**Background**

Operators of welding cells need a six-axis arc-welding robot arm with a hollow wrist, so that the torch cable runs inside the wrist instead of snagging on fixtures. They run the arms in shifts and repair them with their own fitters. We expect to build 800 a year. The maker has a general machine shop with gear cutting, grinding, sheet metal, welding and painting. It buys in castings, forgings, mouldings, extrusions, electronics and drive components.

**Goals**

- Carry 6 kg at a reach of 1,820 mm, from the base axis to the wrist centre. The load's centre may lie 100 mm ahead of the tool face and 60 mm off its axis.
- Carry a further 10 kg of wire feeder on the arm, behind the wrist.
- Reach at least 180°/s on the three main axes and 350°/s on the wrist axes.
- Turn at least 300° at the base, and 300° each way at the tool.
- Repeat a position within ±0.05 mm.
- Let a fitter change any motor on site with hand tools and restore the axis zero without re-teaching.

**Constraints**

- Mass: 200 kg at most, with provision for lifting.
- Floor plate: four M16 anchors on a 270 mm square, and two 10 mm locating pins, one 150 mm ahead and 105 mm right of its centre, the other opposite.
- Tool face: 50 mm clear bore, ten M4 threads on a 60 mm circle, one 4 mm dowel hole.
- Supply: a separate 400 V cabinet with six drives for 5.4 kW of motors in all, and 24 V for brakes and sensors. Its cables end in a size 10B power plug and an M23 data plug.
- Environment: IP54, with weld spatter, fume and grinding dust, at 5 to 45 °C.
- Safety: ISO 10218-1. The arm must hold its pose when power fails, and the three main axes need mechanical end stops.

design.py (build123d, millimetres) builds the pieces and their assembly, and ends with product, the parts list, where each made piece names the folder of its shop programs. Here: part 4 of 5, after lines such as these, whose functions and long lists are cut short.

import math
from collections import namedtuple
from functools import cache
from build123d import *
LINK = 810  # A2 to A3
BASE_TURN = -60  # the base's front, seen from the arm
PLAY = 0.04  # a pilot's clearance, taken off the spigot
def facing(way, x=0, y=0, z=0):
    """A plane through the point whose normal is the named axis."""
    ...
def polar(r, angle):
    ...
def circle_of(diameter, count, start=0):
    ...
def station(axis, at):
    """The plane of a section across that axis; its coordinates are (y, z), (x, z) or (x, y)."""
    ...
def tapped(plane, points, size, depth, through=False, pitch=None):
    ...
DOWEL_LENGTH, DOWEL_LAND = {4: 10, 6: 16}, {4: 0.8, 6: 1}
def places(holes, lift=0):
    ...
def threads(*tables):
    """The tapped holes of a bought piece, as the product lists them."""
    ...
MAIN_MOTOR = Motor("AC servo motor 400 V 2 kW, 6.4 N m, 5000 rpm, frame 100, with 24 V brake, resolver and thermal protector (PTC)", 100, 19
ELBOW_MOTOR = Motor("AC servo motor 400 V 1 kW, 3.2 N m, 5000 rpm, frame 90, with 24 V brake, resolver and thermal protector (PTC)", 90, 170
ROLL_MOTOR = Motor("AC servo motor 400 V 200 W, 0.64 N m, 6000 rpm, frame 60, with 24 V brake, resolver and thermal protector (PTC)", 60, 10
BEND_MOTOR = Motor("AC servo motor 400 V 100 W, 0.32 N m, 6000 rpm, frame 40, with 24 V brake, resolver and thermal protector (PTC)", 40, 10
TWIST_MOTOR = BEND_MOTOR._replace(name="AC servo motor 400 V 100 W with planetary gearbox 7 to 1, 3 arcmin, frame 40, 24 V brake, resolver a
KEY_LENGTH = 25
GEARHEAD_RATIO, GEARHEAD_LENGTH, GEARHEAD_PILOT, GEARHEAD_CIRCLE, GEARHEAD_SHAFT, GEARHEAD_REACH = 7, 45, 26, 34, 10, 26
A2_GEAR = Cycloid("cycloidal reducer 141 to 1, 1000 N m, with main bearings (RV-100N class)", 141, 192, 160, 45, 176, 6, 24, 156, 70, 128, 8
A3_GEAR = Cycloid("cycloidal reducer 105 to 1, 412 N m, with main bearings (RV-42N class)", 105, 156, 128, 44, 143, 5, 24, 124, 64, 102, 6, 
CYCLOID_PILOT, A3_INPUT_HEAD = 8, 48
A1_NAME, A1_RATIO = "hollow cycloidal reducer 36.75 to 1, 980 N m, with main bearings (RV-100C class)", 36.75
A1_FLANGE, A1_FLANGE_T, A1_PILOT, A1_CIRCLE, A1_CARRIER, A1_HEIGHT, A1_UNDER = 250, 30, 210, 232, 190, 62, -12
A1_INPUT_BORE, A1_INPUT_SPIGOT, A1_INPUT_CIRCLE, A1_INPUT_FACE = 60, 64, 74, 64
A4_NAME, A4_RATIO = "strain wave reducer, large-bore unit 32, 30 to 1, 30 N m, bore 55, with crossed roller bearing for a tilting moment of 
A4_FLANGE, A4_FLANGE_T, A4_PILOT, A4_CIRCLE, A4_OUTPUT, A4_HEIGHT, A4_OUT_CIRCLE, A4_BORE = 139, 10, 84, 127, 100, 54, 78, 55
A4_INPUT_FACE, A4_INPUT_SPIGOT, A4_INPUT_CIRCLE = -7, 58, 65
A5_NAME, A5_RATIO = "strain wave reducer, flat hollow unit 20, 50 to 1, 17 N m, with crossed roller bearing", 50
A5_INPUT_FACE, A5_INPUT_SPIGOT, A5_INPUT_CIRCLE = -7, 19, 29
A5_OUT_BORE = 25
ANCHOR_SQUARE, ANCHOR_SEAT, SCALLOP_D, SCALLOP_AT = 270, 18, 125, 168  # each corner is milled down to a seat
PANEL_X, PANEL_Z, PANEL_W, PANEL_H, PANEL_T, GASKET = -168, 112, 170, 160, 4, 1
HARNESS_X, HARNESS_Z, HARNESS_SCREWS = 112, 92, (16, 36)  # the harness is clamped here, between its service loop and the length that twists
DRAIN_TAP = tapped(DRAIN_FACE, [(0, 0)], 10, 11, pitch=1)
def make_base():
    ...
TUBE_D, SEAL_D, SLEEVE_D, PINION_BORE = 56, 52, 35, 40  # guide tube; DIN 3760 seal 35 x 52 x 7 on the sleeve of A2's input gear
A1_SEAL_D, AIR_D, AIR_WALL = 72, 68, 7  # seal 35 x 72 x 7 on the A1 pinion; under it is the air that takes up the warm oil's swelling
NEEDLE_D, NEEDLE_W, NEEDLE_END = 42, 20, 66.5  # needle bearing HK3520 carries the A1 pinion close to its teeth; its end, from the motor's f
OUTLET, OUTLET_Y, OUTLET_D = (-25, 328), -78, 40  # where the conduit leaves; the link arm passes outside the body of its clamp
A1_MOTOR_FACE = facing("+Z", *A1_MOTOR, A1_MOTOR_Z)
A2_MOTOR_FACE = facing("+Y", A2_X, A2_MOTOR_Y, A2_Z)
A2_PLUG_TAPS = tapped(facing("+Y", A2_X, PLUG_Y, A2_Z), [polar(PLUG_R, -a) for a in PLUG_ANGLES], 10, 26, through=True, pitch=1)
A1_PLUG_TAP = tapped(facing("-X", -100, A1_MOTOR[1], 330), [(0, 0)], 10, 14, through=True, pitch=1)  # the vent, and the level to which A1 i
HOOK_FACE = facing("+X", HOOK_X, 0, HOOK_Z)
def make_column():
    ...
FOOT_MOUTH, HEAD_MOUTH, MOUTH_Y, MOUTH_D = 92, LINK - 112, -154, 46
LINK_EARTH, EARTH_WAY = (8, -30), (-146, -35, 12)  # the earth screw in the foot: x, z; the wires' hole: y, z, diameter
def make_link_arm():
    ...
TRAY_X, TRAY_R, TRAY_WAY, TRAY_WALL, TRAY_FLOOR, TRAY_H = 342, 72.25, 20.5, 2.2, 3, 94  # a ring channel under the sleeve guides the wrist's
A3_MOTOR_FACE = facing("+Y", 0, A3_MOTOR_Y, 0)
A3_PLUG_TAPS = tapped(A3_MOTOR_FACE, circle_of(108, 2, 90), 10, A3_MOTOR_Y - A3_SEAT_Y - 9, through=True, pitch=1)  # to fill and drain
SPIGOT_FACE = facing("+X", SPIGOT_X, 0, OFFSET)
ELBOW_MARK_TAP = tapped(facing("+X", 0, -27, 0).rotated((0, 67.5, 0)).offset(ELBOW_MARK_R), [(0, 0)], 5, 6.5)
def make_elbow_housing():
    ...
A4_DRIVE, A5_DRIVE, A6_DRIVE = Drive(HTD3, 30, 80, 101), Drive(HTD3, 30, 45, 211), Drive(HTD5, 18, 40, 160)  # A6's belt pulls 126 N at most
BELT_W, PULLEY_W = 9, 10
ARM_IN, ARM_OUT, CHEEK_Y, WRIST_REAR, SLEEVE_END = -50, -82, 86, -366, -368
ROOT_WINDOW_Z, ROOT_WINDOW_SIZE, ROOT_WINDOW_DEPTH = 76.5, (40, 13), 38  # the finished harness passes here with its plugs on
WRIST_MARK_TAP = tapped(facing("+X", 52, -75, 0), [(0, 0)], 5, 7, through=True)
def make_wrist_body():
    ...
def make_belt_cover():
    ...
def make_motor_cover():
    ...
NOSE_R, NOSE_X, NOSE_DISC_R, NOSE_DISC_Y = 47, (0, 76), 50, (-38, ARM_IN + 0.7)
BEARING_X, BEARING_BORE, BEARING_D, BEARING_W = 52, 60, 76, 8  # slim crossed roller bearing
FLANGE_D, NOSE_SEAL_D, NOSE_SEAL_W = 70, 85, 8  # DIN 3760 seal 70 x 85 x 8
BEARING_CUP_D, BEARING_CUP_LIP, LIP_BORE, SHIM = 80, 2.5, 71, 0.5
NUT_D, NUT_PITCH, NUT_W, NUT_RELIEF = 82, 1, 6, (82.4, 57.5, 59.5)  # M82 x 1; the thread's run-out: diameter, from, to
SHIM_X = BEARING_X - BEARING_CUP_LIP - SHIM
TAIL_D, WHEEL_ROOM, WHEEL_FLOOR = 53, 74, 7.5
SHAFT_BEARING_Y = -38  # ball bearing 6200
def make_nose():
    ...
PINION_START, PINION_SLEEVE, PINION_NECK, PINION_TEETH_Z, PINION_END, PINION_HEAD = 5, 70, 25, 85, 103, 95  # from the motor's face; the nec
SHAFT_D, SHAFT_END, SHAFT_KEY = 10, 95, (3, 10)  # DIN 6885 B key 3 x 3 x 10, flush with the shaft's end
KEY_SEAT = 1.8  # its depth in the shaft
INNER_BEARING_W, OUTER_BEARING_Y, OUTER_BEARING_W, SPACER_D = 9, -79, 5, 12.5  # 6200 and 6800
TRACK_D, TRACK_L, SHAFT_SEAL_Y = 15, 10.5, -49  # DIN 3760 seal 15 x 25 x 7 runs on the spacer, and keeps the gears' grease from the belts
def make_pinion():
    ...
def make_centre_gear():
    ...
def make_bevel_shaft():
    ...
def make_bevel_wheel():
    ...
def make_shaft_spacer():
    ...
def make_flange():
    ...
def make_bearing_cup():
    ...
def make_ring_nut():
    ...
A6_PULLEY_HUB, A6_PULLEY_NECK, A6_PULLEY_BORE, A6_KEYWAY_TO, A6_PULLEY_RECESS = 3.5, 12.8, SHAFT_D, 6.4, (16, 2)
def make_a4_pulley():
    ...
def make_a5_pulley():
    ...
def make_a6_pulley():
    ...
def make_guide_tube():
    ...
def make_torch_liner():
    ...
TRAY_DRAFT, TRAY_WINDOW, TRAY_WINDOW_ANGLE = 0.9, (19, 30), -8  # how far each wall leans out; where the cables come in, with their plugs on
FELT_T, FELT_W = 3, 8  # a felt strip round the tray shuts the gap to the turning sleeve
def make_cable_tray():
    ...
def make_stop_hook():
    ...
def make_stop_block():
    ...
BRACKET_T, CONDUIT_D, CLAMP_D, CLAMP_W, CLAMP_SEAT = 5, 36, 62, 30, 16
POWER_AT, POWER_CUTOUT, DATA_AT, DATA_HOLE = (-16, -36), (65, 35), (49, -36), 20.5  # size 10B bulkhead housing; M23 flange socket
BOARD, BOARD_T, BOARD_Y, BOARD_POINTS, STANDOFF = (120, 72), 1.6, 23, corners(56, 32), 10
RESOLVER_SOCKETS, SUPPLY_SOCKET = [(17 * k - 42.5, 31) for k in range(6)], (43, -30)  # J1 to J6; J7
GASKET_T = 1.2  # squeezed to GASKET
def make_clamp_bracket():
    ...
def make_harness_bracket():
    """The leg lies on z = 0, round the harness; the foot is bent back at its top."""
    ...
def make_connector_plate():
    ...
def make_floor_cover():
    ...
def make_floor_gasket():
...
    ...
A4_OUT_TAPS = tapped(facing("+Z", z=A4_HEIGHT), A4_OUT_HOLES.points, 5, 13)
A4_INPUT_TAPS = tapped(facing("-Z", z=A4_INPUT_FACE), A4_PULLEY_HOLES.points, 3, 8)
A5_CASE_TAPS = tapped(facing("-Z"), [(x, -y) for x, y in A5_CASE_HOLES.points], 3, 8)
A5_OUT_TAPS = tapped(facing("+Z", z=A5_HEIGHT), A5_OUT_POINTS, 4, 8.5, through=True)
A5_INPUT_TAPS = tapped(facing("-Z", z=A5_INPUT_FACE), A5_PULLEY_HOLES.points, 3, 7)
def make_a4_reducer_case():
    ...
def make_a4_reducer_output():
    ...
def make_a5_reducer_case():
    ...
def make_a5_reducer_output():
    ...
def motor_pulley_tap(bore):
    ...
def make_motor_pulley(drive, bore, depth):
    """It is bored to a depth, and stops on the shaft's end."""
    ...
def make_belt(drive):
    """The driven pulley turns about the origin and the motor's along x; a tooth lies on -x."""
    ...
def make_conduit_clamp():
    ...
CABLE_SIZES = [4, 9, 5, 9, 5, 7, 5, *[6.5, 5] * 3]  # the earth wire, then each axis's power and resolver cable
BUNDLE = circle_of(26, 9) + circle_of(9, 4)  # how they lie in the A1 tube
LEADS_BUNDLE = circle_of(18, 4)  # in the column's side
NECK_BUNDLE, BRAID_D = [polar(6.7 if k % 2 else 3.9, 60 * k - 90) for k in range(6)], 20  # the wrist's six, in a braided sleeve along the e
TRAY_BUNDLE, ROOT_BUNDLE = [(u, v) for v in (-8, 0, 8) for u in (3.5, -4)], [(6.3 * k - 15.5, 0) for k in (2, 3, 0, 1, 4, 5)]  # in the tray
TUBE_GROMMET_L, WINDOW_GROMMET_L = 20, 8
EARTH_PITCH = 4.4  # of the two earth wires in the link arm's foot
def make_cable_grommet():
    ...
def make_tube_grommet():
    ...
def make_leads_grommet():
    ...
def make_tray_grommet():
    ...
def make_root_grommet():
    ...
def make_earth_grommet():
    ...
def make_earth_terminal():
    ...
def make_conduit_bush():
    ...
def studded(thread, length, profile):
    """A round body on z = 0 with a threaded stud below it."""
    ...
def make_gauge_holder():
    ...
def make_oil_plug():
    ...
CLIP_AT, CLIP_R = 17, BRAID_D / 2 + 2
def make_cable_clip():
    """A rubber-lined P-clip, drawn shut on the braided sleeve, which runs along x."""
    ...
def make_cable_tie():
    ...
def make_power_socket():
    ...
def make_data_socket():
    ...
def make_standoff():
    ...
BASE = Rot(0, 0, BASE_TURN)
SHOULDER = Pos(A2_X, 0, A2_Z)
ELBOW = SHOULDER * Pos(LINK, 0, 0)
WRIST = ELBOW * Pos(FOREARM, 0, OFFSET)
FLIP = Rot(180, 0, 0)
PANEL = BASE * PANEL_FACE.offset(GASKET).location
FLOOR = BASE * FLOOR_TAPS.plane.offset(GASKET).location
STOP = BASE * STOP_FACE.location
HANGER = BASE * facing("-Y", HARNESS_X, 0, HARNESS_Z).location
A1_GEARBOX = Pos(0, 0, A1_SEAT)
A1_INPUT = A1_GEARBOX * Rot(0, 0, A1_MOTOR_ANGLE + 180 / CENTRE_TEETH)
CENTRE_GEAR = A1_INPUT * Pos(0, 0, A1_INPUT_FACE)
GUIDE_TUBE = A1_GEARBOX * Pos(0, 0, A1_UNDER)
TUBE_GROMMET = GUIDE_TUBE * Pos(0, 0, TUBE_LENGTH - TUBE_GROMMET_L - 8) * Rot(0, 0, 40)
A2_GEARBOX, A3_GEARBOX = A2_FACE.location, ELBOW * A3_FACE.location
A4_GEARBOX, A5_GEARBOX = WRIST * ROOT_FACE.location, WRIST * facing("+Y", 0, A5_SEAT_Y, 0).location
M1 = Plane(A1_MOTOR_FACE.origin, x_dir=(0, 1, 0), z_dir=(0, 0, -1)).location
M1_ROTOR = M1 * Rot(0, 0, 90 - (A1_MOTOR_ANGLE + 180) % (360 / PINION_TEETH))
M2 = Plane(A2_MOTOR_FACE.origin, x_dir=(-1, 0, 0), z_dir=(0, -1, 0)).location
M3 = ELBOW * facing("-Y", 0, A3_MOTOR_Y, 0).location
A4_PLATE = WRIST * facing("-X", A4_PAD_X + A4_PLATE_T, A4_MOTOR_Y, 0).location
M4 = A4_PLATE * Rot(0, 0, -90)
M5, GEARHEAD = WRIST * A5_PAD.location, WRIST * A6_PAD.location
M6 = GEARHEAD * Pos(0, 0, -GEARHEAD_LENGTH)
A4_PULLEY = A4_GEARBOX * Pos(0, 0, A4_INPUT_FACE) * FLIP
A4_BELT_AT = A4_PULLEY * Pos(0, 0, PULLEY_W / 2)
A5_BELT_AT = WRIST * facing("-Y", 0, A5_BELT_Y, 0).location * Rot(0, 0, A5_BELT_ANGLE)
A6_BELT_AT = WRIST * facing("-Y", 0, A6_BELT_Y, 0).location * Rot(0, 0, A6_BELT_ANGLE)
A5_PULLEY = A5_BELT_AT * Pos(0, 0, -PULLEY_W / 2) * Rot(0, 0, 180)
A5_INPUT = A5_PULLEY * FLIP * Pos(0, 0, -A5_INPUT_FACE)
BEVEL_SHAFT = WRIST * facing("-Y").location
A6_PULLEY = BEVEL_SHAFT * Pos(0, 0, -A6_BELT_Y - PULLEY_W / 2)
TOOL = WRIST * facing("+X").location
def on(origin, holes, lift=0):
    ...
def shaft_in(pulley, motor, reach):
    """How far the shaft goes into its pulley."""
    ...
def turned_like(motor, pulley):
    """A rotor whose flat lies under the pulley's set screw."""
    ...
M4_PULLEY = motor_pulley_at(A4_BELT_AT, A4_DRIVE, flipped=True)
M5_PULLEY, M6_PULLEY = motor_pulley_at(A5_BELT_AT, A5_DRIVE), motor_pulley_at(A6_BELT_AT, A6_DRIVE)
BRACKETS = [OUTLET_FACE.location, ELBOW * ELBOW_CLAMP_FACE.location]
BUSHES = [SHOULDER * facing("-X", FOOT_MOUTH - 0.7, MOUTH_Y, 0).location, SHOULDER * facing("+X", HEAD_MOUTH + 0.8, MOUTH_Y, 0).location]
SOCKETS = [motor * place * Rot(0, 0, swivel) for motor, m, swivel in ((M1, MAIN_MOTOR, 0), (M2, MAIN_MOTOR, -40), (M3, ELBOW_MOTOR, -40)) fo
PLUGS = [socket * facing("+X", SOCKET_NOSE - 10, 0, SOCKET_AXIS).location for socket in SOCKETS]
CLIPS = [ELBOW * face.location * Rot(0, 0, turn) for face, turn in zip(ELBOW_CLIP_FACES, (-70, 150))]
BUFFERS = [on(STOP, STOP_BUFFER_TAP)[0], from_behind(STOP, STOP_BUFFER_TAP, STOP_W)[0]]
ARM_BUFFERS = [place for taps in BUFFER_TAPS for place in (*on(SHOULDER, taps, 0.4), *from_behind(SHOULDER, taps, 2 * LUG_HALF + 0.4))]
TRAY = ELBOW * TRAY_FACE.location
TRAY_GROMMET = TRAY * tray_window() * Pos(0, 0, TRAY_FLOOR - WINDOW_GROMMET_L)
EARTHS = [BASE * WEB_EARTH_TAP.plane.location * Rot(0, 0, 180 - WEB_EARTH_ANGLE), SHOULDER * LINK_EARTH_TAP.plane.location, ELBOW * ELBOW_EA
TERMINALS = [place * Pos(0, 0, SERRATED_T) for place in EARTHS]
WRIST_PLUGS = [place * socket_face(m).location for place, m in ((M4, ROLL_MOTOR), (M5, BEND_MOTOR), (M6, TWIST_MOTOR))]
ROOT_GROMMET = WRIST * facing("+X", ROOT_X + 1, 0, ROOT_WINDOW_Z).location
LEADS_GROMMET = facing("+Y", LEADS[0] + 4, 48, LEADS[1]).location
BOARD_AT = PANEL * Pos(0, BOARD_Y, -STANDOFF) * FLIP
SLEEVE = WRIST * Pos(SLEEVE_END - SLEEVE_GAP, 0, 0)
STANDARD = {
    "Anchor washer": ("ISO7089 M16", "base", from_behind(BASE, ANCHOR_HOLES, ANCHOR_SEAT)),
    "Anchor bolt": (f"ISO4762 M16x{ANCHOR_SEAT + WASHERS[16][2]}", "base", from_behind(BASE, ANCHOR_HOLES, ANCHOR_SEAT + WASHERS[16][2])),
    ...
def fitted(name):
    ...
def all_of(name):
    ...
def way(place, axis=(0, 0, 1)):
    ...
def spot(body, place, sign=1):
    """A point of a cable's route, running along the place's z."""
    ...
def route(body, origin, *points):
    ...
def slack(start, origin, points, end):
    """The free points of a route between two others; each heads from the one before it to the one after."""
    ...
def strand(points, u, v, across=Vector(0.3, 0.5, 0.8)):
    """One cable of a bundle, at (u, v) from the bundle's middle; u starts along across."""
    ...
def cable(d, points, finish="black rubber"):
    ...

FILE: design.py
def round_about(body, origin, r, height, angles, sense=1):
    """Points of a route that circles the origin's z."""
    return route(body, origin, *[((*polar(r, a), height), (*polar(sense, a + 90), 0)) for a in angles])


def earthed(body, terminal, sign=-1):
    """The end of a wire in a ring terminal."""
    return spot(body, terminal * facing("+X", TERMINAL_REACH - 4, 0, TERMINAL_TUBE / 2).location, sign)


# In the tray the wrist's cables lie taped flat, three abreast and two deep, in a U whose bend rolls round by half of A4
LOOP_LANES, LOOP_BEND, LOOP_ABREAST, LOOP_DEEP = (9.5, 85), 215, 6.7, 5.9
SERVICE_R = 122  # the harness runs half round the drum, so that the connector plate can be drawn out
CLIP_WAYS = [route("arm", clip, ((0, CLIP_AT, CLIP_R), (side, 0, 0)))[0] for clip, side in zip(CLIPS, (1, -1))]
NECK_RUN = [*route("arm", ELBOW, ((212, 48, 54), (0.2, 0.7, 0.7))), CLIP_WAYS[0], *slack(CLIP_WAYS[0], ELBOW, [(238, 85, 140)], CLIP_WAYS[1]), CLIP_WAYS[1], *route("arm", ELBOW, ((296, 90, 189), (1, -0.45, 0.1)))]
TIES = [Plane(point, z_dir=heading).location for _, point, heading in NECK_RUN[:3:2]]
BAY_WAYS = [[(-324, -6, 83), (-300, 12, 79), (-293, 51, 46)], [(-332, 4, 82), (-299, 38, 76), (-291, 65, 46)], [(-335, -16, 82), (-299, -3, 81), (-282, 42, 66)],
            [(-335, -11, 82), (-300, 5, 83), (-289, 47, 68)], [(-347, 22, 75), (-350, 68, 67), (-343, 79, 65)], [(-345, 26, 81), (-345, 54, 74), (-345, 77, 57)]]  # over the A6 motor, to each plug


def rolling_loop(k):
    """One of the wrist's cables, from the tray's grommet to the root's."""
    r, deep = TRAY_R + LOOP_ABREAST * (k // 2 - 1), LOOP_DEEP * (k % 2 - 0.5)
    near, far = LOOP_LANES[0] + deep, LOOP_LANES[1] - deep
    half, turn = (far - near) / 2, 24
    enter, leave = TRAY_WINDOW_ANGLE + math.degrees((TRAY_BUNDLE[k][1] + turn) / r), 90 + math.degrees((turn - ROOT_BUNDLE[k][0]) / r)
    return [*[spot("arm", TRAY_GROMMET * Pos(*TRAY_BUNDLE[k], z)) for z in (0, WINDOW_GROMMET_L)], *round_about("arm", TRAY, r, TRAY_FLOOR + turn, (enter,)),
            *round_about("arm", TRAY, r, near, (85, 130, 175, LOOP_BEND)), *route("wrist", TRAY, ((*polar(r, LOOP_BEND + math.degrees(half / r)), near + half), (0, 0, 1))),
            *round_about("wrist", TRAY, r, far, (LOOP_BEND, 165), -1), *round_about("wrist", TRAY, ROOT_WINDOW_Z, far, (leave,), -1),
            *[spot("wrist", ROOT_GROMMET * Pos(*ROOT_BUNDLE[k], z)) for z in (0, 20)]]


def harness():
    service = round_about("base", BASE, SERVICE_R - 18, HARNESS_Z, (150,), -1) + round_about("base", BASE, SERVICE_R, HARNESS_Z, (110, 70), -1) \
        + route("base", BASE, ((HARNESS_X, 36, HARNESS_Z), (0, -1, 0))) + [spot("base", HANGER * Pos(0, 0, z)) for z in (0, BRACKET_T + CLAMP_W)]
    # Between the bracket's grommet and the tube's, half a metre hangs free and takes the twist of A1: 340 degrees a metre
    spiral = route("base", BASE, ((58, -94, 80), (-1, -0.1, -0.2)), ((-34, -80, 62), (-0.85, 0.5, -0.1)), ((-70, -14, 62), (0.05, 1, 0.1)), ((-34, 20, 88), (0.8, 0, 0.6)), ((0, 0, 164), (0, 0, 1)))
    tube = [spot("column", TUBE_GROMMET * Pos(0, 0, z)) for z in (-40, 0, TUBE_GROMMET_L)]
    leads = [spot("column", LEADS_GROMMET * Pos(0, 0, z)) for z in (0, 34)]
    outlet = route("column", Pos(), ((OUTLET[0], -48, OUTLET[1]), (0, -1, 0)))
    lower = route("column", BRACKETS[0], ((0, 0, BRACKET_T), (0, 0, 1)), ((0, 0, BRACKET_T + CLAMP_W), (0, 0, 1))) \
        + route("column", Pos(), ((30, -196, 362), (0.85, -0.25, 0.5))) + route("link arm", SHOULDER, ((0, -178, -24), (0.85, 0.35, 0.4)), ((FOOT_MOUTH - 8, MOUTH_Y, 0), (1, 0, 0)), ((FOOT_MOUTH + 14, MOUTH_Y, 0), (1, 0, 0)))
    beam = route("link arm", SHOULDER, ((400, -162, 0), (1, 0, 0)))
    upper = route("link arm", SHOULDER, ((HEAD_MOUTH - 14, MOUTH_Y, 0), (1, 0, 0)), ((HEAD_MOUTH + 8, MOUTH_Y, 0), (1, 0, 0)), ((LINK - 10, -204, 22), (0.85, -0.45, 0.25))) \
        + route("arm", ELBOW, ((125, -205, 70), (0.85, 0.4, 0.35))) + route("arm", BRACKETS[1], ((0, 0, BRACKET_T + CLAMP_W), (0, 0, -1)), ((0, 0, BRACKET_T), (0, 0, -1)))
    under = route("arm", BRACKETS[1], ((0, 0, -6), (0, 0, -1))) + route("arm", ELBOW, ((206, 6, 35), (0.05, 1, 0)))
    power = PANEL * Pos(*POWER_AT, -14)
    board = [BOARD_AT * Pos(*at, BOARD_T + 6) for at in RESOLVER_SOCKETS]
    cables = [cable(CONDUIT_D, lower, "black plastic"), cable(CONDUIT_D, upper, "black plastic"), cable(BRAID_D, NECK_RUN, "black plastic"),
              cable(6, [spot("base", PANEL * Pos(*DATA_AT, -12), -1), *route("base", PANEL, ((DATA_AT[0] - 2, 5, -50), (0, 1, 0))), spot("base", BOARD_AT * Pos(*SUPPLY_SOCKET, BOARD_T + 6), -1)])]
    in_tube = [strand([*service, *spiral], -v, u, -way(HANGER, (0, 1, 0))) + strand(tube, u, v, way(TUBE_GROMMET, (1, 0, 0))) for u, v in BUNDLE]
    in_conduit = [*circle_of(20, 8), (0, 0)]
    for k in range(12):  # for each axis the power and brake cable, then the resolver's
        axis, data = divmod(k, 2)
        start = spot("base", board[axis]) if data else spot("base", power * Pos(10 * axis - 25, 6, 0), -1)
        points = [start, *in_tube[k + 1]]
        if axis < 2:
            plug = PLUGS[k] * Pos(0, 0, PLUG_LENGTH)
            bend = route("column", Pos(), (((-20 - 14 * data, 122 + 8 * data, 372), (-0.3, 0, 1)), ((50 + 14 * data, 124 + 14 * data, 334), (0.6, 0.5, 0.6)))[axis])
            points += [*strand(leads, *LEADS_BUNDLE[k], way(LEADS_GROMMET, (1, 0, 0))), *bend, spot("column", plug, -1)]
        else:
            points += strand([*outlet, *lower, *beam, *upper, *under], *in_conduit[k - 4])
            if axis == 2:
                points += [*route("arm", ELBOW, ((150 - 6 * data, 58 + 3 * data, 56 - 26 * data), (-1, 0.25, 0.5))), spot("arm", PLUGS[k] * Pos(0, 0, PLUG_LENGTH), -1)]
            else:
                end = spot("wrist", WRIST_PLUGS[axis - 3] * facing("+Y", 6 - 12 * data, -WRIST_SOCKET[1] / 2 - 1.5, WRIST_PLUG_TOP - 3).location)
                points += [*strand(NECK_RUN, *NECK_BUNDLE[k - 6], Vector(1, 0, 0)), *rolling_loop(k - 6)]
                points += [*slack(points[-1], WRIST, BAY_WAYS[k - 6], end), end]
        cables.append(cable(CABLE_SIZES[k + 1], points))
    # The earth goes from the power socket to the base, on to the link arm, and on to the elbow housing.
    (y, z, _), half = EARTH_WAY, EARTH_PITCH / 2
    earths = [[spot("base", power * Pos(0, -8, 0), -1), *route("base", BASE, ((-52, 42, 140), (0, 0, 1))), earthed("base", TERMINALS[0])],
              [earthed("base", TERMINALS[0], 1), *route("base", BASE, ((-30, 66, 140), (0.7, 0.5, -0.5))), *in_tube[0][2:], *strand([*outlet, *lower], *in_conduit[8]),
               *route("link arm", SHOULDER, ((FOOT_MOUTH + 52, y - 4, z / 2), (0, 0, -1)), ((FOOT_MOUTH + 14, y - half, z), (-1, 0, 0)), ((FOOT_MOUTH - 8, y - half, z), (-1, 0, 0))), earthed("link arm", TERMINALS[1])],
              [earthed("link arm", TERMINALS[1], 1), *route("link arm", SHOULDER, ((FOOT_MOUTH - 8, y + half, z), (1, 0, 0)), ((FOOT_MOUTH + 14, y + half, z), (1, 0, 0))),
               *strand([*beam, *upper, *under[:1]], *in_conduit[8]), *route("arm", ELBOW, ((176, 36, 20), (-0.75, 0.65, 0))), earthed("arm", TERMINALS[2])]]
    return [*cables, *[cable(CABLE_SIZES[0], wire, "#c8d232 plastic") for wire in earths]]


if __name__ == "__main__":
    MOTOR_PARTS = {"housing": 0.29, "stator": 0.345, "rotor": 0.16, "brake": 0.16, "bearings": 0.015, "resolver": 0.03}  # shares of a motor's mass
    buffer, arm_buffer = studded(4, 5, [(6, 0), (5.5, 8, 1.5)]), studded(6, 8, [(10, 0), (9.5, 15, 2)])
    bracket, clamp = make_clamp_bracket(), make_conduit_clamp()
    assembly = Compound(children=[
        BASE * make_base(),  # Base-1
        Pos() * make_column(),  # Column-1
        SHOULDER * make_link_arm(),  # Link arm-1
        ELBOW * make_elbow_housing(),  # Elbow housing-1
        WRIST * make_wrist_body(),  # Wrist body-1
        WRIST * make_belt_cover(),  # Belt cover-1
        WRIST * make_motor_cover(),  # Motor cover-1
        WRIST * make_nose(),  # Nose-1
        SLEEVE * make_sleeve(),  # Sleeve-1
        TOOL * make_flange(),  # Flange-1
        TOOL * make_bevel_wheel(),  # Bevel wheel-1

        TOOL * Pos(0, 0, BEARING_X) * make_bearing_cup(),  # Bearing cup-1
        TOOL * Pos(0, 0, BEARING_X + BEARING_W) * make_ring_nut(),  # Ring nut-1
        BEVEL_SHAFT * make_bevel_shaft(),  # Bevel shaft-1
        BEVEL_SHAFT * Pos(0, 0, INNER_BEARING_W - SHAFT_BEARING_Y) * make_shaft_spacer(),  # Shaft spacer-1
        M1_ROTOR * make_pinion(),  # Pinion-1
        CENTRE_GEAR * make_centre_gear(),  # Centre gear-1
        GUIDE_TUBE * make_guide_tube(),  # Guide tube-1
        ELBOW * SPIGOT_FACE.location * make_torch_liner(),  # Torch liner-1
        TRAY * make_cable_tray(),  # Cable tray-1
        A4_PULLEY * make_a4_pulley(),  # A4 pulley-1
        A5_PULLEY * make_a5_pulley(),  # A5 pulley-1
        A6_PULLEY * make_a6_pulley(),  # A6 pulley-1
        A4_PLATE * make_a4_motor_plate(),  # A4 motor plate-1
        M5 * make_a5_motor_plate(),  # A5 motor plate-1
        GEARHEAD * make_a6_motor_plate(),  # A6 motor plate-1
        HOOK_FACE.location * make_stop_hook(),  # Stop hook-1
        STOP * make_stop_block(),  # Stop block-1
        *[place * bracket for place in BRACKETS],  # Clamp bracket
        HANGER * make_harness_bracket(),  # Harness bracket-1
        PANEL * make_connector_plate(),  # Connector plate-1
        PANEL * Pos(0, 0, -(GASKET + GASKET_T) / 2) * make_panel_gasket(),  # Panel gasket-1
        WRIST * station("Y", ARM_OUT + (GASKET_T - GASKET) / 2).location * make_belt_gasket(),  # Belt gasket-1
        WRIST * station("Y", CHEEK_Y + (GASKET_T + GASKET) / 2).location * make_motor_gasket(),  # Motor gasket-1
        FLOOR * make_floor_cover(),  # Floor cover-1
        FLOOR * Pos(0, 0, -(GASKET + GASKET_T) / 2) * make_floor_gasket(),  # Floor gasket-1
        BOARD_AT * make_resolver_board(),  # Resolver board-1
        BASE * A1_GEARBOX * make_a1_reducer_case(),  # A1 reducer case-1
        A1_GEARBOX * make_a1_reducer_carrier(),  # A1 reducer carrier-1
        A1_INPUT * input_shaft(A1_INPUT_BORE, 83.4, A1_UNDER + 7.2, A1_INPUT_FACE, A1_INPUT_SPIGOT, 3, A1_INPUT_TAPS),  # A1 reducer input-1
        A2_GEARBOX * make_cycloid_case(A2_GEAR),  # A2 reducer case-1
        A2_GEARBOX * make_cycloid_output(A2_GEAR),  # A2 reducer output-1
        M2 * make_a2_reducer_input(),  # A2 reducer input-1
        A3_GEARBOX * make_cycloid_case(A3_GEAR),  # A3 reducer case-1
        A3_GEARBOX * make_cycloid_output(A3_GEAR),  # A3 reducer output-1
        M3 * make_a3_reducer_input(),  # A3 reducer input-1
        A4_GEARBOX * make_a4_reducer_case(),  # A4 reducer case-1
        A4_GEARBOX * make_a4_reducer_output(),  # A4 reducer output-1
        A4_GEARBOX * input_shaft(A4_BORE, 72, 19.8, A4_INPUT_FACE, A4_INPUT_SPIGOT, -3, A4_INPUT_TAPS),  # A4 reducer input-1
        A5_GEARBOX * make_a5_reducer_case(),  # A5 reducer case-1
        A5_GEARBOX * make_a5_reducer_output(),  # A5 reducer output-1
        A5_INPUT * input_shaft(16, 36, 8.8, A5_INPUT_FACE, A5_INPUT_SPIGOT, OUTER_BEARING_W - PULLEY_W, A5_INPUT_TAPS),  # A5 reducer input-1
        *[place * make_motor_housing(MAIN_MOTOR) for place in (M1, M2)],  # Main motor housing
        *[place * make_motor_stator(MAIN_MOTOR) for place in (M1, M2)],  # Main motor stator
        *[place * make_motor_rotor(MAIN_MOTOR) for place in (M1_ROTOR, M2)],  # Main motor rotor
        *[place * make_motor_brake(MAIN_MOTOR) for place in (M1, M2)],  # Main motor brake
        *[place * make_motor_bearings(MAIN_MOTOR) for place in (M1, M2)],  # Main motor bearings
        *[place * make_motor_resolver(MAIN_MOTOR) for place in (M1, M2)],  # Main motor resolver
        M3 * make_motor_housing(ELBOW_MOTOR),  # A3 motor housing-1
        M3 * make_motor_stator(ELBOW_MOTOR),  # A3 motor stator-1
        M3 * make_motor_rotor(ELBOW_MOTOR),  # A3 motor rotor-1
        M3 * make_motor_brake(ELBOW_MOTOR),  # A3 motor brake-1
        M3 * make_motor_bearings(ELBOW_MOTOR),  # A3 motor bearings-1
        M3 * make_motor_resolver(ELBOW_MOTOR),  # A3 motor resolver-1
        M4 * make_motor_housing(ROLL_MOTOR),  # A4 motor housing-1
        M4 * make_motor_stator(ROLL_MOTOR),  # A4 motor stator-1
        turned_like(M4, M4_PULLEY) * make_motor_rotor(ROLL_MOTOR),  # A4 motor rotor-1
        M4 * make_motor_brake(ROLL_MOTOR),  # A4 motor brake-1
        M4 * make_motor_bearings(ROLL_MOTOR),  # A4 motor bearings-1
        M4 * make_motor_resolver(ROLL_MOTOR),  # A4 motor resolver-1
        M5 * make_motor_housing(BEND_MOTOR),  # A5 motor housing-1
        M5 * make_motor_stator(BEND_MOTOR),  # A5 motor stator-1
        turned_like(M5, M5_PULLEY) * make_motor_rotor(BEND_MOTOR),  # A5 motor rotor-1
        M5 * make_motor_brake(BEND_MOTOR),  # A5 motor brake-1
        M5 * make_motor_bearings(BEND_MOTOR),  # A5 motor bearings-1
        M5 * make_motor_resolver(BEND_MOTOR),  # A5 motor resolver-1
        M6 * make_motor_housing(TWIST_MOTOR),  # A6 motor housing-1
        M6 * make_motor_stator(TWIST_MOTOR),  # A6 motor stator-1
        M6 * make_motor_rotor(TWIST_MOTOR),  # A6 motor rotor-1
        M6 * make_motor_brake(TWIST_MOTOR),  # A6 motor brake-1
        M6 * make_motor_bearings(TWIST_MOTOR),  # A6 motor bearings-1
        M6 * make_motor_resolver(TWIST_MOTOR),  # A6 motor resolver-1
        GEARHEAD * make_gearhead_housing(),  # Gearhead housing-1
        turned_like(GEARHEAD, M6_PULLEY) * make_gearhead_output(),  # Gearhead output-1
        *[place * key_place(MAIN_MOTOR) * make_key(MAIN_MOTOR.key, KEY_LENGTH) for place in (M1_ROTOR, M2)],  # Main motor key
        M3 * key_place(ELBOW_MOTOR) * make_key(ELBOW_MOTOR.key, KEY_LENGTH),  # A3 motor key-1
        BEVEL_SHAFT * Pos(SHAFT_D / 2 - KEY_SEAT, 0, SHAFT_END) * make_shaft_key(),  # Shaft key-1
        A6_PULLEY * Pos(0, 0, PULLEY_W - A6_PULLEY_RECESS[1]) * solid_ring(4.3, 15, 0, 1.5),  # Shaft washer-1
        M4_PULLEY * make_motor_pulley(A4_DRIVE, ROLL_MOTOR.shaft, shaft_in(M4_PULLEY, M4, ROLL_MOTOR.reach)),  # A4 motor pulley-1
        M5_PULLEY * make_motor_pulley(A5_DRIVE, BEND_MOTOR.shaft, shaft_in(M5_PULLEY, M5, BEND_MOTOR.reach)),  # A5 motor pulley-1
        M6_PULLEY * make_motor_pulley(A6_DRIVE, GEARHEAD_SHAFT, shaft_in(M6_PULLEY, GEARHEAD, GEARHEAD_REACH)),  # A6 motor pulley-1
        A4_BELT_AT * make_belt(A4_DRIVE),  # A4 belt-1
        A5_BELT_AT * make_belt(A5_DRIVE),  # A5 belt-1
        A6_BELT_AT * make_belt(A6_DRIVE),  # A6 belt-1
        BEVEL_SHAFT * Pos(0, 0, -SHAFT_BEARING_Y) * make_bearing_ring(*BALL_BEARINGS["6200"], True),  # Pinion bearing inner ring-1
        BEVEL_SHAFT * Pos(0, 0, -SHAFT_BEARING_Y) * make_bearing_ring(*BALL_BEARINGS["6200"], False),  # Pinion bearing outer ring-1
        BEVEL_SHAFT * Pos(0, 0, -OUTER_BEARING_Y) * make_bearing_ring(*BALL_BEARINGS["6800"], True),  # Pulley bearing inner ring-1
        BEVEL_SHAFT * Pos(0, 0, -OUTER_BEARING_Y) * make_bearing_ring(*BALL_BEARINGS["6800"], False),  # Pulley bearing outer ring-1
        TOOL * Pos(0, 0, BEARING_X) * make_bearing_ring(BEARING_BORE, BEARING_D, BEARING_W, True, 0.5),  # Flange bearing inner ring-1
        TOOL * Pos(0, 0, BEARING_X) * make_bearing_ring(BEARING_BORE, BEARING_D, BEARING_W, False, 0.5),  # Flange bearing outer ring-1
        A1_MOTOR_FACE.location * Pos(0, 0, -NEEDLE_END) * solid_ring(SLEEVE_D + PLAY, NEEDLE_D, 0, NEEDLE_W),  # Needle bearing-1
        TOOL * solid_ring(WHEEL_ROOM, BEARING_CUP_D - 0.2, SHIM_X, SHIM_X + SHIM),  # Wheel shim-1
        BEVEL_SHAFT * solid_ring(SHAFT_D + 0.1, 16, -SHAFT_BEARING_Y - SHIM, -SHAFT_BEARING_Y),  # Pinion shim-1
        BEVEL_SHAFT * Pos(0, 0, -SHAFT_SEAL_Y) * make_lip_seal(TRACK_D, A5_OUT_BORE + 0.2, 7),  # Shaft seal-1
        TRAY * solid_ring(2 * (TRAY_R + TRAY_WALL) + TRAY_WAY + 0.1, 2 * (TRAY_R + TRAY_WALL + FELT_T) + TRAY_WAY, 1.5, 1.5 + FELT_W),  # Sleeve seal-1
        TOOL * Pos(0, 0, NOSE_X[1] - NOSE_SEAL_W) * make_lip_seal(FLANGE_D, NOSE_SEAL_D + 0.2, NOSE_SEAL_W),  # Flange seal-1
        A1_MOTOR_FACE.location * Pos(0, 0, -15) * make_lip_seal(SLEEVE_D, A1_SEAL_D + 0.2, 7),  # A1 seal-1
        A2_MOTOR_FACE.location * Pos(0, 0, -15) * make_lip_seal(SLEEVE_D, SEAL_D + 0.2, 7),  # Pinion seal-1
        ELBOW * A3_MOTOR_FACE.location * Pos(0, 0, -12) * make_lip_seal(30, 47.2, 7),  # A3 seal-1
        *[place * Pos(0, 0, PINION_HEAD) * make_bonded_seal(6) for place in (M1, M2)],  # Pinion screw seal
        M3 * Pos(0, 0, A3_INPUT_HEAD) * make_bonded_seal(5),  # A3 screw seal-1
        *[place * make_oil_plug() for place in (*places(A2_PLUG_TAPS), *places(A1_PLUG_TAP), *on(ELBOW, A3_PLUG_TAPS))],  # Oil plug
        on(BASE, DRAIN_TAP, -0.2)[0] * make_oil_plug(),  # Drain plug-1
        *[place * make_motor_socket() for place in SOCKETS],  # Motor socket
        *[place * make_motor_plug() for place in PLUGS],  # Motor plug
        *[place * Pos(0, 0, BRACKET_T) * clamp for place in (*BRACKETS, HANGER)],  # Conduit clamp
        HANGER * Pos(0, 0, BRACKET_T) * make_cable_grommet(),  # Cable grommet-1
        LEADS_GROMMET * make_leads_grommet(),  # Leads grommet-1
        TUBE_GROMMET * make_tube_grommet(),  # Tube grommet-1
        TRAY_GROMMET * make_tray_grommet(),  # Tray grommet-1
        ROOT_GROMMET * make_root_grommet(),  # Root grommet-1
        SHOULDER * facing("+X", FOOT_MOUTH + 1, *EARTH_WAY[:2]).location * make_earth_grommet(),  # Earth grommet-1
        *[place * make_wrist_plug() for place in WRIST_PLUGS],  # Wrist plug
        *[place * solid_ring(*WASHERS[5][:2], 0, SERRATED_T) for place in EARTHS],  # Earth washer
        *[place * make_earth_terminal() for place in TERMINALS],  # Earth terminal
        *[place * make_conduit_bush() for place in BUSHES],  # Conduit bush
        *[place * make_cable_clip() for place in CLIPS],  # Cable clip
        *[place * make_cable_tie() for place in TIES],  # Cable tie
        *[place * buffer for place in BUFFERS],  # Buffer
        *[place * arm_buffer for place in ARM_BUFFERS],  # Arm buffer
        on(ELBOW, ELBOW_MARK_TAP)[0] * make_gauge_holder(),  # Gauge holder-1
        on(WRIST, WRIST_MARK_TAP)[0] * studded(5, 4, [(4.5, 0), (4.5, 7, 1)]),  # Zeroing cartridge-1
        PANEL * Pos(*POWER_AT, PANEL_T) * make_power_socket(),  # Power socket-1
        PANEL * Pos(*DATA_AT, PANEL_T) * make_data_socket(),  # Data socket-1
        *[BOARD_AT * Pos(x, y, -STANDOFF) * make_standoff() for x, y in BOARD_POINTS],  # Standoff
        *fitted("Anchor washer"),  # Anchor washer
        *fitted("Anchor bolt"),  # Anchor bolt
        *fitted("Base earth screw"),  # Base earth screw
        *fitted("Web earth screw"),  # Web earth screw
        *fitted("Floor screw"),  # Floor screw
        *fitted("Panel screw"),  # Panel screw
        *fitted("Power socket screw"),  # Power socket screw
        *fitted("Data socket screw"),  # Data socket screw
        *fitted("Standoff screw"),  # Standoff screw
        *fitted("Board screw"),  # Board screw
        *fitted("Stop block screw"),  # Stop block screw
        *fitted("Harness bracket screw"),  # Harness bracket screw
        *fitted("Harness clamp screw"),  # Harness clamp screw
        *fitted("A1 case screw"),  # A1 case screw
        *fitted("A1 O-ring"),  # A1 O-ring
        *fitted("Centre gear screw"),  # Centre gear screw
        *fitted("Column screw"),  # Column screw
        *fitted("Tube O-ring"),  # Tube O-ring
        *fitted("Tube screw"),  # Tube screw
        *fitted("A1 pinion screw"),  # A1 pinion screw
        *fitted("A2 pinion screw"),  # A2 pinion screw
        *fitted("A3 pinion screw"),  # A3 pinion screw
        *fitted("A1 motor screw"),  # A1 motor screw
        *fitted("A2 motor screw"),  # A2 motor screw
        *fitted("A2 O-ring"),  # A2 O-ring
        *fitted("A2 case screw"),  # A2 case screw
        *fitted("Hook screw"),  # Hook screw
        *fitted("Column bracket screw"),  # Column bracket screw
        *fitted("Column clamp screw"),  # Column clamp screw
        *fitted("A2 output screw"),  # A2 output screw
        *fitted("A3 output screw"),  # A3 output screw
        *fitted("Link earth screw"),  # Link earth screw
        *fitted("A3 O-ring"),  # A3 O-ring
        *fitted("A3 case screw"),  # A3 case screw
        *fitted("A3 motor screw"),  # A3 motor screw
        *fitted("Elbow bracket screw"),  # Elbow bracket screw
        *fitted("Elbow clamp screw"),  # Elbow clamp screw
        *fitted("Elbow earth screw"),  # Elbow earth screw
        *fitted("Clip screw"),  # Clip screw
        *fitted("A4 output screw"),  # A4 output screw
        *fitted("A4 case screw"),  # A4 case screw
        *fitted("A4 pulley screw"),  # A4 pulley screw
        *fitted("A4 motor screw"),  # A4 motor screw
        *fitted("A4 plate washer"),  # A4 plate washer
        *fitted("A4 plate screw"),  # A4 plate screw
        *fitted("A4 set screw"),  # A4 set screw
        *fitted("A5 case screw"),  # A5 case screw
        *fitted("A5 pulley screw"),  # A5 pulley screw
        *fitted("A5 motor screw"),  # A5 motor screw
        *fitted("A5 plate screw"),  # A5 plate screw
        *fitted("A5 set screw"),  # A5 set screw
        *fitted("Gearhead screw"),  # Gearhead screw
        *fitted("A6 plate screw"),  # A6 plate screw
        *fitted("A6 set screw"),  # A6 set screw
        *fitted("Shaft screw"),  # Shaft screw
        *fitted("Nose screw"),  # Nose screw
        *fitted("Tail O-ring"),  # Tail O-ring
        *fitted("Wheel set screw"),  # Wheel set screw
        *fitted("Belt cover screw"),  # Belt cover screw
        *fitted("Motor cover screw"),  # Motor cover screw
        *fitted("Sleeve screw"),  # Sleeve screw
        *fitted("Seam screw"),  # Seam screw
        *fitted("Seam nut"),  # Seam nut
        *fitted("Column screw seal"),  # Column screw seal
        *fitted("Drain O-ring"),  # Drain O-ring
        *fitted("Tray screw"),  # Tray screw
        *fitted("Grease plug"),  # Grease plug
        *fitted("A1 case dowel"),  # A1 case dowel
        *fitted("A1 output dowel"),  # A1 output dowel
        *fitted("A2 case dowel"),  # A2 case dowel
        *fitted("A2 output dowel"),  # A2 output dowel
        *fitted("A3 case dowel"),  # A3 case dowel
        *fitted("A3 output dowel"),  # A3 output dowel
        *fitted("A4 case dowel"),  # A4 case dowel
        *fitted("A4 output dowel"),  # A4 output dowel
        *fitted("A5 case dowel"),  # A5 case dowel
        *fitted("A5 output dowel"),  # A5 output dowel
    ])

    RED, BLACK = "#e8251f paint", "#161616 paint"

    def made(name, material, finish, **more):
        return {name: {"folder": name.lower().replace(" ", "_"), "material": material, "finish": finish, **more}}

    def bought(name, sold_as, material, finish, grams, *taps, male=None, **more):
        listed = threads(*taps) + ([{"male": True, "d": male[0], "pitch": male[1], "from": [0, 0, 0], "to": [0, 0, -male[2]]}] if male else []) + more.pop("also", [])
        return {name: {"bought": sold_as, "material": material, "finish": finish, "grams": round(grams, 1), **({"threads": listed} if listed else {}), **more}}

    def motor_pieces(name, m):
        looks = {"housing": ("aluminium", "#242527 paint"), "stator": ("copper and electrical steel", "copper"), "rotor": ("steel", "bright steel"),
                 "brake": ("steel", "blackened steel"), "bearings": ("bearing steel", "bright steel"), "resolver": ("steel", "grey steel")}
        taps = {"housing": [socket_taps(m)] * bool(m.key), "rotor": [shaft_tap(m)] if m.key else []}
        return {key: value for part, share in MOTOR_PARTS.items() for key, value in bought(f"{name} {part}", m.name, *looks[part], share * m.grams, *taps.get(part, [])).items()}

    def belt_pieces(axis, drive, shaft, bore, metal, grams):
        kind, length = f"{drive.belt.name}, {BELT_W} wide", drive.teeth * drive.belt.pitch
        return {**bought(f"A{axis} motor pulley", f"timing pulley {kind}, {drive.small} teeth, flanged, bore {shaft}", "aluminium 6061", "aluminium", 25, motor_pulley_tap(shaft)),
                **bought(f"A{axis} pulley", f"timing pulley {kind}, {drive.big} teeth, finish bored {bore}", metal, metal, grams),
                **bought(f"A{axis} belt", f"timing belt {kind}, endless, {length} long, {drive.teeth} teeth", "rubber", "black rubber", 0.007 * drive.belt.pitch * length, flexible=True)}

    def diamond_pin(name):
        size = STANDARD[name][0]
        d, length = map(int, size.split()[1].split("x"))
        return bought(name, f"diamond locating pin {d} x {length}, hardened and ground, shank m6, lands {DOWEL_LAND[d]} wide", "steel", "steel", 0.00785 * standard(size).volume)

    def motor(name, k=1, fixed=False):
        return [f"{name} {part}-{k}" for part in MOTOR_PARTS if not (fixed and part == "rotor")]

    def numbered(name, *numbers):
        return [f"{name}-{k}" for k in numbers]

    def unit(name, *parts):
        return [f"{name} {part}-1" for part in parts]

    def put(copies, heading, travel):
        return {"put": [copies] if isinstance(copies, str) else copies, "from": list(Vector(heading)), "travel": travel}

    def drive_in(name, travel=None):
        """One step for each direction in which these screws go in."""
        size, _, spots = STANDARD[name]
        steps = {}
        for copy, place in zip(all_of(name), spots):
            steps.setdefault(tuple(round(v, 4) + 0.0 for v in way(place)), []).append(copy)
        return [put(copies, heading, travel or float((size.split("x") + ["10"])[1]) + 10) for heading, copies in steps.items()]

    def group(name, steps, heading, travel):
        return [{"group": name, "steps": steps}, put(f"@{name}", heading, travel)]

    def first(*copies):
        return {"put": list(copies)}

    def wound(*copies):
        return {"put": list(copies), "in_place": "wound"}

    def wired(*numbers):
        return [step for k in numbers for step in (put(f"Motor socket-{k}", way(SOCKETS[k - 1]), 10), put(f"Motor plug-{k}", way(PLUGS[k - 1]), 12))]

    def main_motor(k, rotor, gear):
        return [first(*motor("Main motor", k)), put(f"Main motor key-{k}", way(rotor, (1, 0, 0)), 10), put(gear, way(rotor), 45), put(f"Pinion screw seal-{k}", way(rotor), 15), *drive_in(f"A{k} pinion screw"), *wired(2 * k - 1, 2 * k)]

    def earth_point(k):
        return [put(f"Earth {part}-{k}", way(EARTHS[k - 1]), 10) for part in ("washer", "terminal")]

    def small_motor(axis, place):
        return [put(f"A{axis} motor pulley-1", way(place), 25), *drive_in(f"A{axis} set screw")]

    def hinge(name, parent, child, place, limits=None):
        return {"name": name, "type": "hinge", "on": parent, "moves": child, "at": list(place.position), "axis": [round(v, 6) for v in way(place)], **({"range": limits} if limits else {})}

    X, Y, Z = Vector(1, 0, 0), Vector(0, 1, 0), Vector(0, 0, 1)
    BODIES = {
        "base": ["Base-1", "A1 reducer case-1"],
        "column": ["Column-1", "A1 reducer carrier-1", "A2 reducer case-1", "Guide tube-1", "Stop hook-1", "Leads grommet-1", "Tube grommet-1", "Needle bearing-1", "Clamp bracket-1", "Conduit clamp-1", *motor("Main motor", 1, True), *motor("Main motor", 2, True),
                   "A1 seal-1", "Pinion seal-1", *numbered("Oil plug", 1, 2, 3), *numbered("Motor socket", 1, 2, 3, 4), *numbered("Motor plug", 1, 2, 3, 4)],
        "link arm": ["Link arm-1", "A2 reducer output-1", "A3 reducer output-1", *numbered("Conduit bush", 1, 2), *numbered("Arm buffer", 1, 2, 3, 4), "Earth washer-2", "Earth terminal-2", "Earth grommet-1"],
        "arm": ["Elbow housing-1", "A3 reducer case-1", "A4 reducer output-1", "Torch liner-1", "Clamp bracket-2", "Conduit clamp-2", "A3 seal-1", "Gauge holder-1", *motor("A3 motor", 1, True),
                *numbered("Motor socket", 5, 6), *numbered("Motor plug", 5, 6), *numbered("Cable clip", 1, 2), *numbered("Oil plug", 4, 5), "Earth washer-3", "Earth terminal-3",
                "Cable tray-1", "Tray grommet-1", "Sleeve seal-1", *numbered("Cable tie", 1, 2)],
        "wrist": ["Wrist body-1", "Belt cover-1", "Motor cover-1", "Belt gasket-1", "Motor gasket-1", "Sleeve-1", "A4 reducer case-1", "A5 reducer case-1", "Gearhead housing-1", "Zeroing cartridge-1",
                  "Root grommet-1", *numbered("Wrist plug", 1, 2, 3),
                  *[copy for a in (4, 5, 6) for copy in (*motor(f"A{a} motor", 1, True), f"A{a} motor plate-1", f"A{a} belt-1")]],
        "nose": ["Nose-1", "A5 reducer output-1", "Pinion bearing outer ring-1", "Flange bearing outer ring-1", "Bearing cup-1", "Wheel shim-1", "Ring nut-1", "Flange seal-1", "Shaft seal-1"],
        "flange": ["Flange-1", "Bevel wheel-1", "Flange bearing inner ring-1"],
        "A1 input": ["A1 reducer input-1", "Centre gear-1"],
        "A1 rotor": ["Main motor rotor-1", "Main motor key-1", "Pinion-1", "Pinion screw seal-1"],
        "A2 rotor": ["Main motor rotor-2", "Main motor key-2", "A2 reducer input-1", "Pinion screw seal-2"],
        "A3 rotor": ["A3 motor rotor-1", "A3 motor key-1", "A3 reducer input-1", "A3 screw seal-1"],
        "A4 input": ["A4 reducer input-1", "A4 pulley-1"],
        "A4 rotor": ["A4 motor rotor-1", "A4 motor pulley-1"],
        "A5 input": ["A5 reducer input-1", "A5 pulley-1", "Pulley bearing outer ring-1"],
        "A5 rotor": ["A5 motor rotor-1", "A5 motor pulley-1"],
        "A6 shaft": ["Bevel shaft-1", "Pinion shim-1", "Shaft spacer-1", "Shaft key-1", "Shaft washer-1", "A6 pulley-1", "Pinion bearing inner ring-1", "Pulley bearing inner ring-1"],
        "A6 gearhead": ["Gearhead output-1", "A6 motor pulley-1"],
        "A6 rotor": ["A6 motor rotor-1"],
    }
    FINISHES = {**dict.fromkeys(["A2 case screw", "A2 output screw", "A3 case screw", "A3 output screw", "Nose screw", "Motor cover screw"], "#a81a16 paint"),
                **dict.fromkeys(["Base earth screw", "A1 motor screw", "A2 motor screw", "Column bracket screw", "Elbow bracket screw", "Sleeve screw", "Clip screw"], "zinc steel")}
    CROSSED_ROLLER = "crossed roller bearing 60 x 76 x 8, slim, 5.6 kN"
    DOWEL_HOSTS = {"A1 case": "Base", "A1 output": "A1 reducer carrier", "A2 case": "Column", "A3 case": "Elbow housing", "A4 case": "Wrist body", "A5 case": "A5 reducer case",
                   "A5 output": "Nose", **{f"A{a} output": f"A{a} reducer output" for a in (2, 3, 4)}}

    product = {
        "name": "Six-axis hollow-wrist arc-welding robot, 6 kg, 1,820 mm",
        "yearly": 800,
        "pieces": {
            **made("Base", "ductile iron", BLACK), **made("Column", "ductile iron", RED), **made("Link arm", "ductile iron", RED),
            # The foundry heat treats the elbow housing, the wrist body and the nose to T6 before they are milled
            **made("Elbow housing", "aluminium A356", RED), **made("Wrist body", "aluminium A356", RED),
            **made("Nose", "aluminium A356", RED, threads=[{"male": False, "d": NUT_D, "pitch": NUT_PITCH, "from": [NOSE_X[1] - NOSE_SEAL_W, 0, 0], "to": [NUT_RELIEF[2], 0, 0]}]),
            **made("Ring nut", "steel C45", "blackened steel", threads=[{"male": True, "d": NUT_D, "pitch": NUT_PITCH, "from": [0, 0, 0], "to": [0, 0, NUT_W]}]),
            **made("Bearing cup", "steel C45", "steel"), **made("Cable tray", "PA6", "black plastic"),
            **made("Belt cover", "aluminium A356", RED), **made("Motor cover", "aluminium A356", RED), **made("Sleeve", "aluminium 5052-H32", BLACK),
            **made("Flange", "alloy steel 42CrMo4", "blackened steel"), **made("Shaft spacer", "case-hardening steel 16MnCr5", "steel"),
            **made("Pinion", "case-hardening steel 16MnCr5", "steel"), **made("Centre gear", "case-hardening steel 16MnCr5", "steel"),
            **made("Bevel shaft", "case-hardening steel 16MnCr5", "steel"), **made("Bevel wheel", "case-hardening steel 16MnCr5", "steel"),

            **made("Guide tube", "acetal (POM)", "white plastic"), **made("Torch liner", "acetal (POM)", "dark grey plastic"),
            **made("A4 motor plate", "aluminium 6061-T6", "aluminium"), **made("A5 motor plate", "mild steel S235", "zinc steel"), **made("A6 motor plate", "mild steel S235", "zinc steel"),
            **made("Stop hook", "structural steel S355", "blackened steel"), **made("Stop block", "steel C45", "blackened steel"),
            **made("Clamp bracket", "mild steel S235", "zinc steel"), **made("Harness bracket", "mild steel S235", "zinc steel"), **made("Connector plate", "mild steel S235", BLACK),
            **made("Panel gasket", "rubber NBR", "black rubber"), **made("Belt gasket", "rubber NBR", "black rubber"), **made("Motor gasket", "rubber NBR", "black rubber"),
            **made("Floor cover", "mild steel S235", "zinc steel"), **made("Floor gasket", "rubber NBR", "black rubber"), **made("Resolver board", "FR4", "green"),
            **bought("A1 reducer case", A1_NAME, "alloy steel", "blackened steel", 6500), **bought("A1 reducer carrier", A1_NAME, "alloy steel", "blackened steel", 11700, A1_TUBE_TAPS),
            **bought("A1 reducer input", A1_NAME, "alloy steel", "bright steel", 1300, A1_INPUT_TAPS),
            **bought("A2 reducer case", A2_GEAR.name, "alloy steel", RED, 3800), **bought("A2 reducer output", A2_GEAR.name, "alloy steel", RED, 9400, cycloid_taps(A2_GEAR)),
            **bought("A2 reducer input", A2_GEAR.name, "alloy steel", "bright steel", 420),
            **bought("A3 reducer case", A3_GEAR.name, "alloy steel", RED, 2000), **bought("A3 reducer output", A3_GEAR.name, "alloy steel", RED, 3700, cycloid_taps(A3_GEAR)),
            **bought("A3 reducer input", A3_GEAR.name, "alloy steel", "bright steel", 170),
            **bought("A4 reducer case", A4_NAME, "alloy steel", "grey steel", 1200), **bought("A4 reducer output", A4_NAME, "bearing steel", "bright steel", 750, A4_OUT_TAPS),
            **bought("A4 reducer input", A4_NAME, "alloy steel", "blackened steel", 300, A4_INPUT_TAPS),
            **bought("A5 reducer case", A5_NAME, "alloy steel", "grey steel", 300, A5_CASE_TAPS), **bought("A5 reducer output", A5_NAME, "bearing steel", "bright steel", 170, A5_OUT_TAPS),
            **bought("A5 reducer input", A5_NAME, "alloy steel", "bright steel", 60, A5_INPUT_TAPS),
            **motor_pieces("Main motor", MAIN_MOTOR), **motor_pieces("A3 motor", ELBOW_MOTOR), **motor_pieces("A4 motor", ROLL_MOTOR),
            **motor_pieces("A5 motor", BEND_MOTOR), **motor_pieces("A6 motor", TWIST_MOTOR),
            **bought("Gearhead housing", TWIST_MOTOR.name, "steel", "blackened steel", 220, GEARHEAD_TAPS), **bought("Gearhead output", TWIST_MOTOR.name, "steel", "bright steel", 130),
            **bought("Main motor key", "parallel key DIN 6885 A 6 x 6 x 25", "steel", "steel", 6.7), **bought("A3 motor key", "parallel key DIN 6885 A 5 x 5 x 25", "steel", "steel", 4.7),
            **bought("Shaft key", "parallel key DIN 6885 B 3 x 3 x 10", "steel", "steel", 0.7), **bought("Shaft washer", "shaft end washer 4.3 x 15 x 1.5", "steel", "zinc steel", 1.9),
            **belt_pieces(4, A4_DRIVE, ROLL_MOTOR.shaft, A4_INPUT_SPIGOT, "aluminium", 44), **belt_pieces(5, A5_DRIVE, BEND_MOTOR.shaft, A5_INPUT_SPIGOT, "aluminium", 26),
            **belt_pieces(6, A6_DRIVE, GEARHEAD_SHAFT, SHAFT_D, "steel", 140),
            "Pinion bearing inner ring": {"bought": "BEARING 6200"}, "Pinion bearing outer ring": {"bought": "BEARING 6200"},
            "Pulley bearing inner ring": {"bought": "BEARING 6800"}, "Pulley bearing outer ring": {"bought": "BEARING 6800"},
            **bought("Flange bearing inner ring", CROSSED_ROLLER, "bearing steel", "ground steel", 45), **bought("Flange bearing outer ring", CROSSED_ROLLER, "bearing steel", "ground steel", 50),
            **bought("Needle bearing", "drawn cup needle bearing HK3520, 35 x 42 x 20", "bearing steel", "bright steel", 44),
            **bought("Wheel shim", "shim ring 74 x 80 x 0.5, steel, chosen in steps of 0.02", "steel", "steel", 2.8),
            **bought("Pinion shim", "shim ring 10 x 16 x 0.5, steel, DIN 988, chosen in steps of 0.05", "steel", "steel", 0.5),
            **bought("Shaft seal", "rotary shaft seal 15 x 25 x 7, FKM", "rubber FKM", "black rubber", 3),
            **bought("Sleeve seal", "felt sealing strip 8 x 3, DIN 5419, self-adhesive", "felt", "dark grey felt", 4),
            **bought("Flange seal", "rotary shaft seal 70 x 85 x 8, FKM", "rubber FKM", "#1d3242 rubber", 22), **bought("Pinion seal", "rotary shaft seal 35 x 52 x 7, FKM", "rubber FKM", "black rubber", 12),
            **bought("A1 seal", "rotary shaft seal 35 x 72 x 7, FKM", "rubber FKM", "black rubber", 26), **bought("A3 seal", "rotary shaft seal 30 x 47 x 7, FKM", "rubber FKM", "black rubber", 10),
            **bought("Pinion screw seal", "bonded seal M6, 6.7 x 11 x 1, nitrile, 400 bar", "zinc steel", "zinc steel", 0.4),
            **bought("A3 screw seal", "bonded seal M5, 5.7 x 9 x 1, nitrile, 400 bar", "zinc steel", "zinc steel", 0.3),
            **bought("Oil plug", "screw plug DIN 906 M10x1", "steel", RED, 4, male=(10, 1, 8)), **bought("Drain plug", "magnetic screw plug DIN 906 M10x1", "steel", BLACK, 4, male=(10, 1, 8)),
            **bought("Motor socket", "angled receptacle M23, 630 V 28 A", "zinc", "#242527 paint", 90, male=(16, 1.5, 4),
                     also=[{"male": True, "d": 23, "pitch": 1, "from": [SOCKET_NOSE - 10, 0, SOCKET_AXIS], "to": [SOCKET_NOSE, 0, SOCKET_AXIS]}]),
            **bought("Motor plug", "cable plug M23, keyed, 630 V 28 A", "brass", "nickel", 110, also=[{"male": False, "d": 23, "pitch": 1, "from": [0, 0, 0], "to": [0, 0, 10]}]),
            **bought("Conduit clamp", "conduit holder NW29", "PA6", "black plastic", 55), **bought("Conduit bush", "rubber grommet for conduit NW29, hole 46", "rubber EPDM", "black rubber", 20),
            **bought("Cable grommet", "split rubber strain relief grommet for 13 cables, 36 x 30", "rubber EPDM", "black rubber", 25),
            **bought("Leads grommet", "split rubber grommet for 4 cables, 38 x 10", "rubber EPDM", "black rubber", 11),
            **bought("Tube grommet", "split rubber strain relief grommet for 13 cables, 48 x 20", "rubber EPDM", "black rubber", 36),
            **bought("Tray grommet", "split rubber strain relief insert for 6 cables, 30 x 19 x 8", "rubber EPDM", "black rubber", 4),
            **bought("Root grommet", "split rubber strain relief insert for 6 cables, 40 x 13 x 8", "rubber EPDM", "black rubber", 3.5),
            **bought("Earth grommet", "split rubber strain relief grommet for 2 wires, 12 x 10", "rubber EPDM", "black rubber", 1),
            **bought("Wrist plug", "keyed motor plug with latch, 14 poles and earth, 400 V 3 A", "PBT", "black plastic", 6),
            **bought("Earth terminal", "bare ring terminal 6 mm2, M5", "copper, tinned", "tin", 2.1),
            **bought("Earth washer", "serrated lock washer DIN 6798 A 5.3 x 10 x 0.6", "spring steel", "zinc steel", 0.3),
            **bought("Cable clip", "cushioned P-clip for a bundle of 20 mm, with M5 eye", "steel", "zinc steel", 10), **bought("Cable tie", "cable tie 4.8 x 120", "PA66", "black plastic", 0.7),
            **bought("Buffer", "rubber buffer 12 x 8 with M4 stud", "polyurethane rubber", "black rubber", 3, male=(4, 0.7, 5)),
            **bought("Arm buffer", "stop buffer 20 x 15 with M6 stud, 92 Shore A", "polyurethane rubber", "#e8251f rubber", 10, male=(6, 1, 8)),
            **bought("Gauge holder", "zeroing gauge holder with M5 stud", "steel", RED, 45, male=(5, 0.8, 5)), **bought("Zeroing cartridge", "zeroing cartridge with M5 stud", "steel", "nickel", 4, male=(5, 0.8, 4)),
            **bought("Power socket", "heavy-duty connector, size 10B bulkhead socket with three 8-pole modules, 24 poles and earth, 400 V 16 A", "aluminium", "grey paint", 260),
            **bought("Data socket", "flange socket M23, 12 poles, 24 V", "brass", "nickel", 45),
            **bought("Standoff", "hexagon standoff M3 x 10, tapped through", "brass", "nickel", 1.7, tapped(facing("+Z", z=STANDOFF), [(0, 0)], 3, STANDOFF, through=True)),
            **{name: {"bought": size, **({"finish": FINISHES[name]} if name in FINISHES else {})} for name, (size, _, _) in STANDARD.items()},
            **bought("Anchor bolt", "anchor screw M16 with hexagon socket, class 8.8, 45 long, drawn as far as the floor", "steel", "zinc steel", 80, male=(16, 2, ANCHOR_SEAT + WASHERS[16][2]), hosted=True),
            **{key: value for name in DOWEL_HOSTS for key, value in diamond_pin(f"{name} dowel").items()},
            **bought("A4 plate washer", "thick washer 4.3 x 12 x 2, hardened to 300 HV", "steel", "zinc steel", 1.5),
        },
        "bodies": {body: copies + [copy for name, (_, carrier, _) in STANDARD.items() if carrier == body for copy in all_of(name)] for body, copies in BODIES.items()},
        "joins": [["Bevel wheel-1", "Flange-1", "press"], ["Flange bearing inner ring-1", "Flange-1", "press"], ["Needle bearing-1", "Column-1", "press"],
                  ["Pulley bearing outer ring-1", "A5 pulley-1", "press"], ["Flange seal-1", "Nose-1", "press"], ["A1 seal-1", "Column-1", "press"], ["Pinion seal-1", "Column-1", "press"],
                  ["A3 seal-1", "Elbow housing-1", "press"], ["Cable grommet-1", "Conduit clamp-3", "press"], ["Leads grommet-1", "Column-1", "press"],
                  ["Root grommet-1", "Wrist body-1", "press"], ["Earth grommet-1", "Link arm-1", "press"], ["Tube grommet-1", "Guide tube-1", "press"], ["Tray grommet-1", "Cable tray-1", "press"],
                  ["Shaft seal-1", "A5 reducer output-1", "press"], ["Sleeve seal-1", "Cable tray-1", "glue"], *[[f"{name} dowel-1", f"{host}-1", "press"] for name, host in DOWEL_HOSTS.items()],
                  *[[f"Wrist plug-{a - 3}", f"A{a} motor housing-1", "snap"] for a in (4, 5, 6)]],
        # The ranges are the controller's, which also keeps the folded wrist from the base; the buffered stops of A1 to A3 lie up to 2 degrees beyond them and are not listed
        "joints": [
            hinge("A1", "base", "column", A1_GEARBOX, [-170 + BASE_TURN, 170 + BASE_TURN]),
            hinge("A2", "column", "link arm", A2_GEARBOX * FLIP, [-185, 65]),
            hinge("A3", "link arm", "arm", A3_GEARBOX * FLIP, [-120, 180]),
            hinge("A4", "arm", "wrist", A4_GEARBOX * FLIP, [-165, 165]),
            hinge("A5", "wrist", "nose", A5_GEARBOX, [-115, 140]),
            hinge("A6", "nose", "flange", TOOL * Pos(0, 0, BEARING_X), [-350, 350]),
            hinge("A1 input", "column", "A1 input", A1_INPUT), hinge("A1 rotor", "column", "A1 rotor", M1), hinge("A2 rotor", "column", "A2 rotor", M2), hinge("A3 rotor", "arm", "A3 rotor", M3),
            hinge("A4 input", "wrist", "A4 input", A4_GEARBOX), hinge("A4 rotor", "wrist", "A4 rotor", M4), hinge("A5 input", "wrist", "A5 input", A5_PULLEY), hinge("A5 rotor", "wrist", "A5 rotor", M5),
            hinge("A6 shaft", "nose", "A6 shaft", BEVEL_SHAFT * Pos(0, 0, -SHAFT_BEARING_Y)), hinge("A6 gearhead", "wrist", "A6 gearhead", GEARHEAD), hinge("A6 rotor", "wrist", "A6 rotor", M6),
        ],
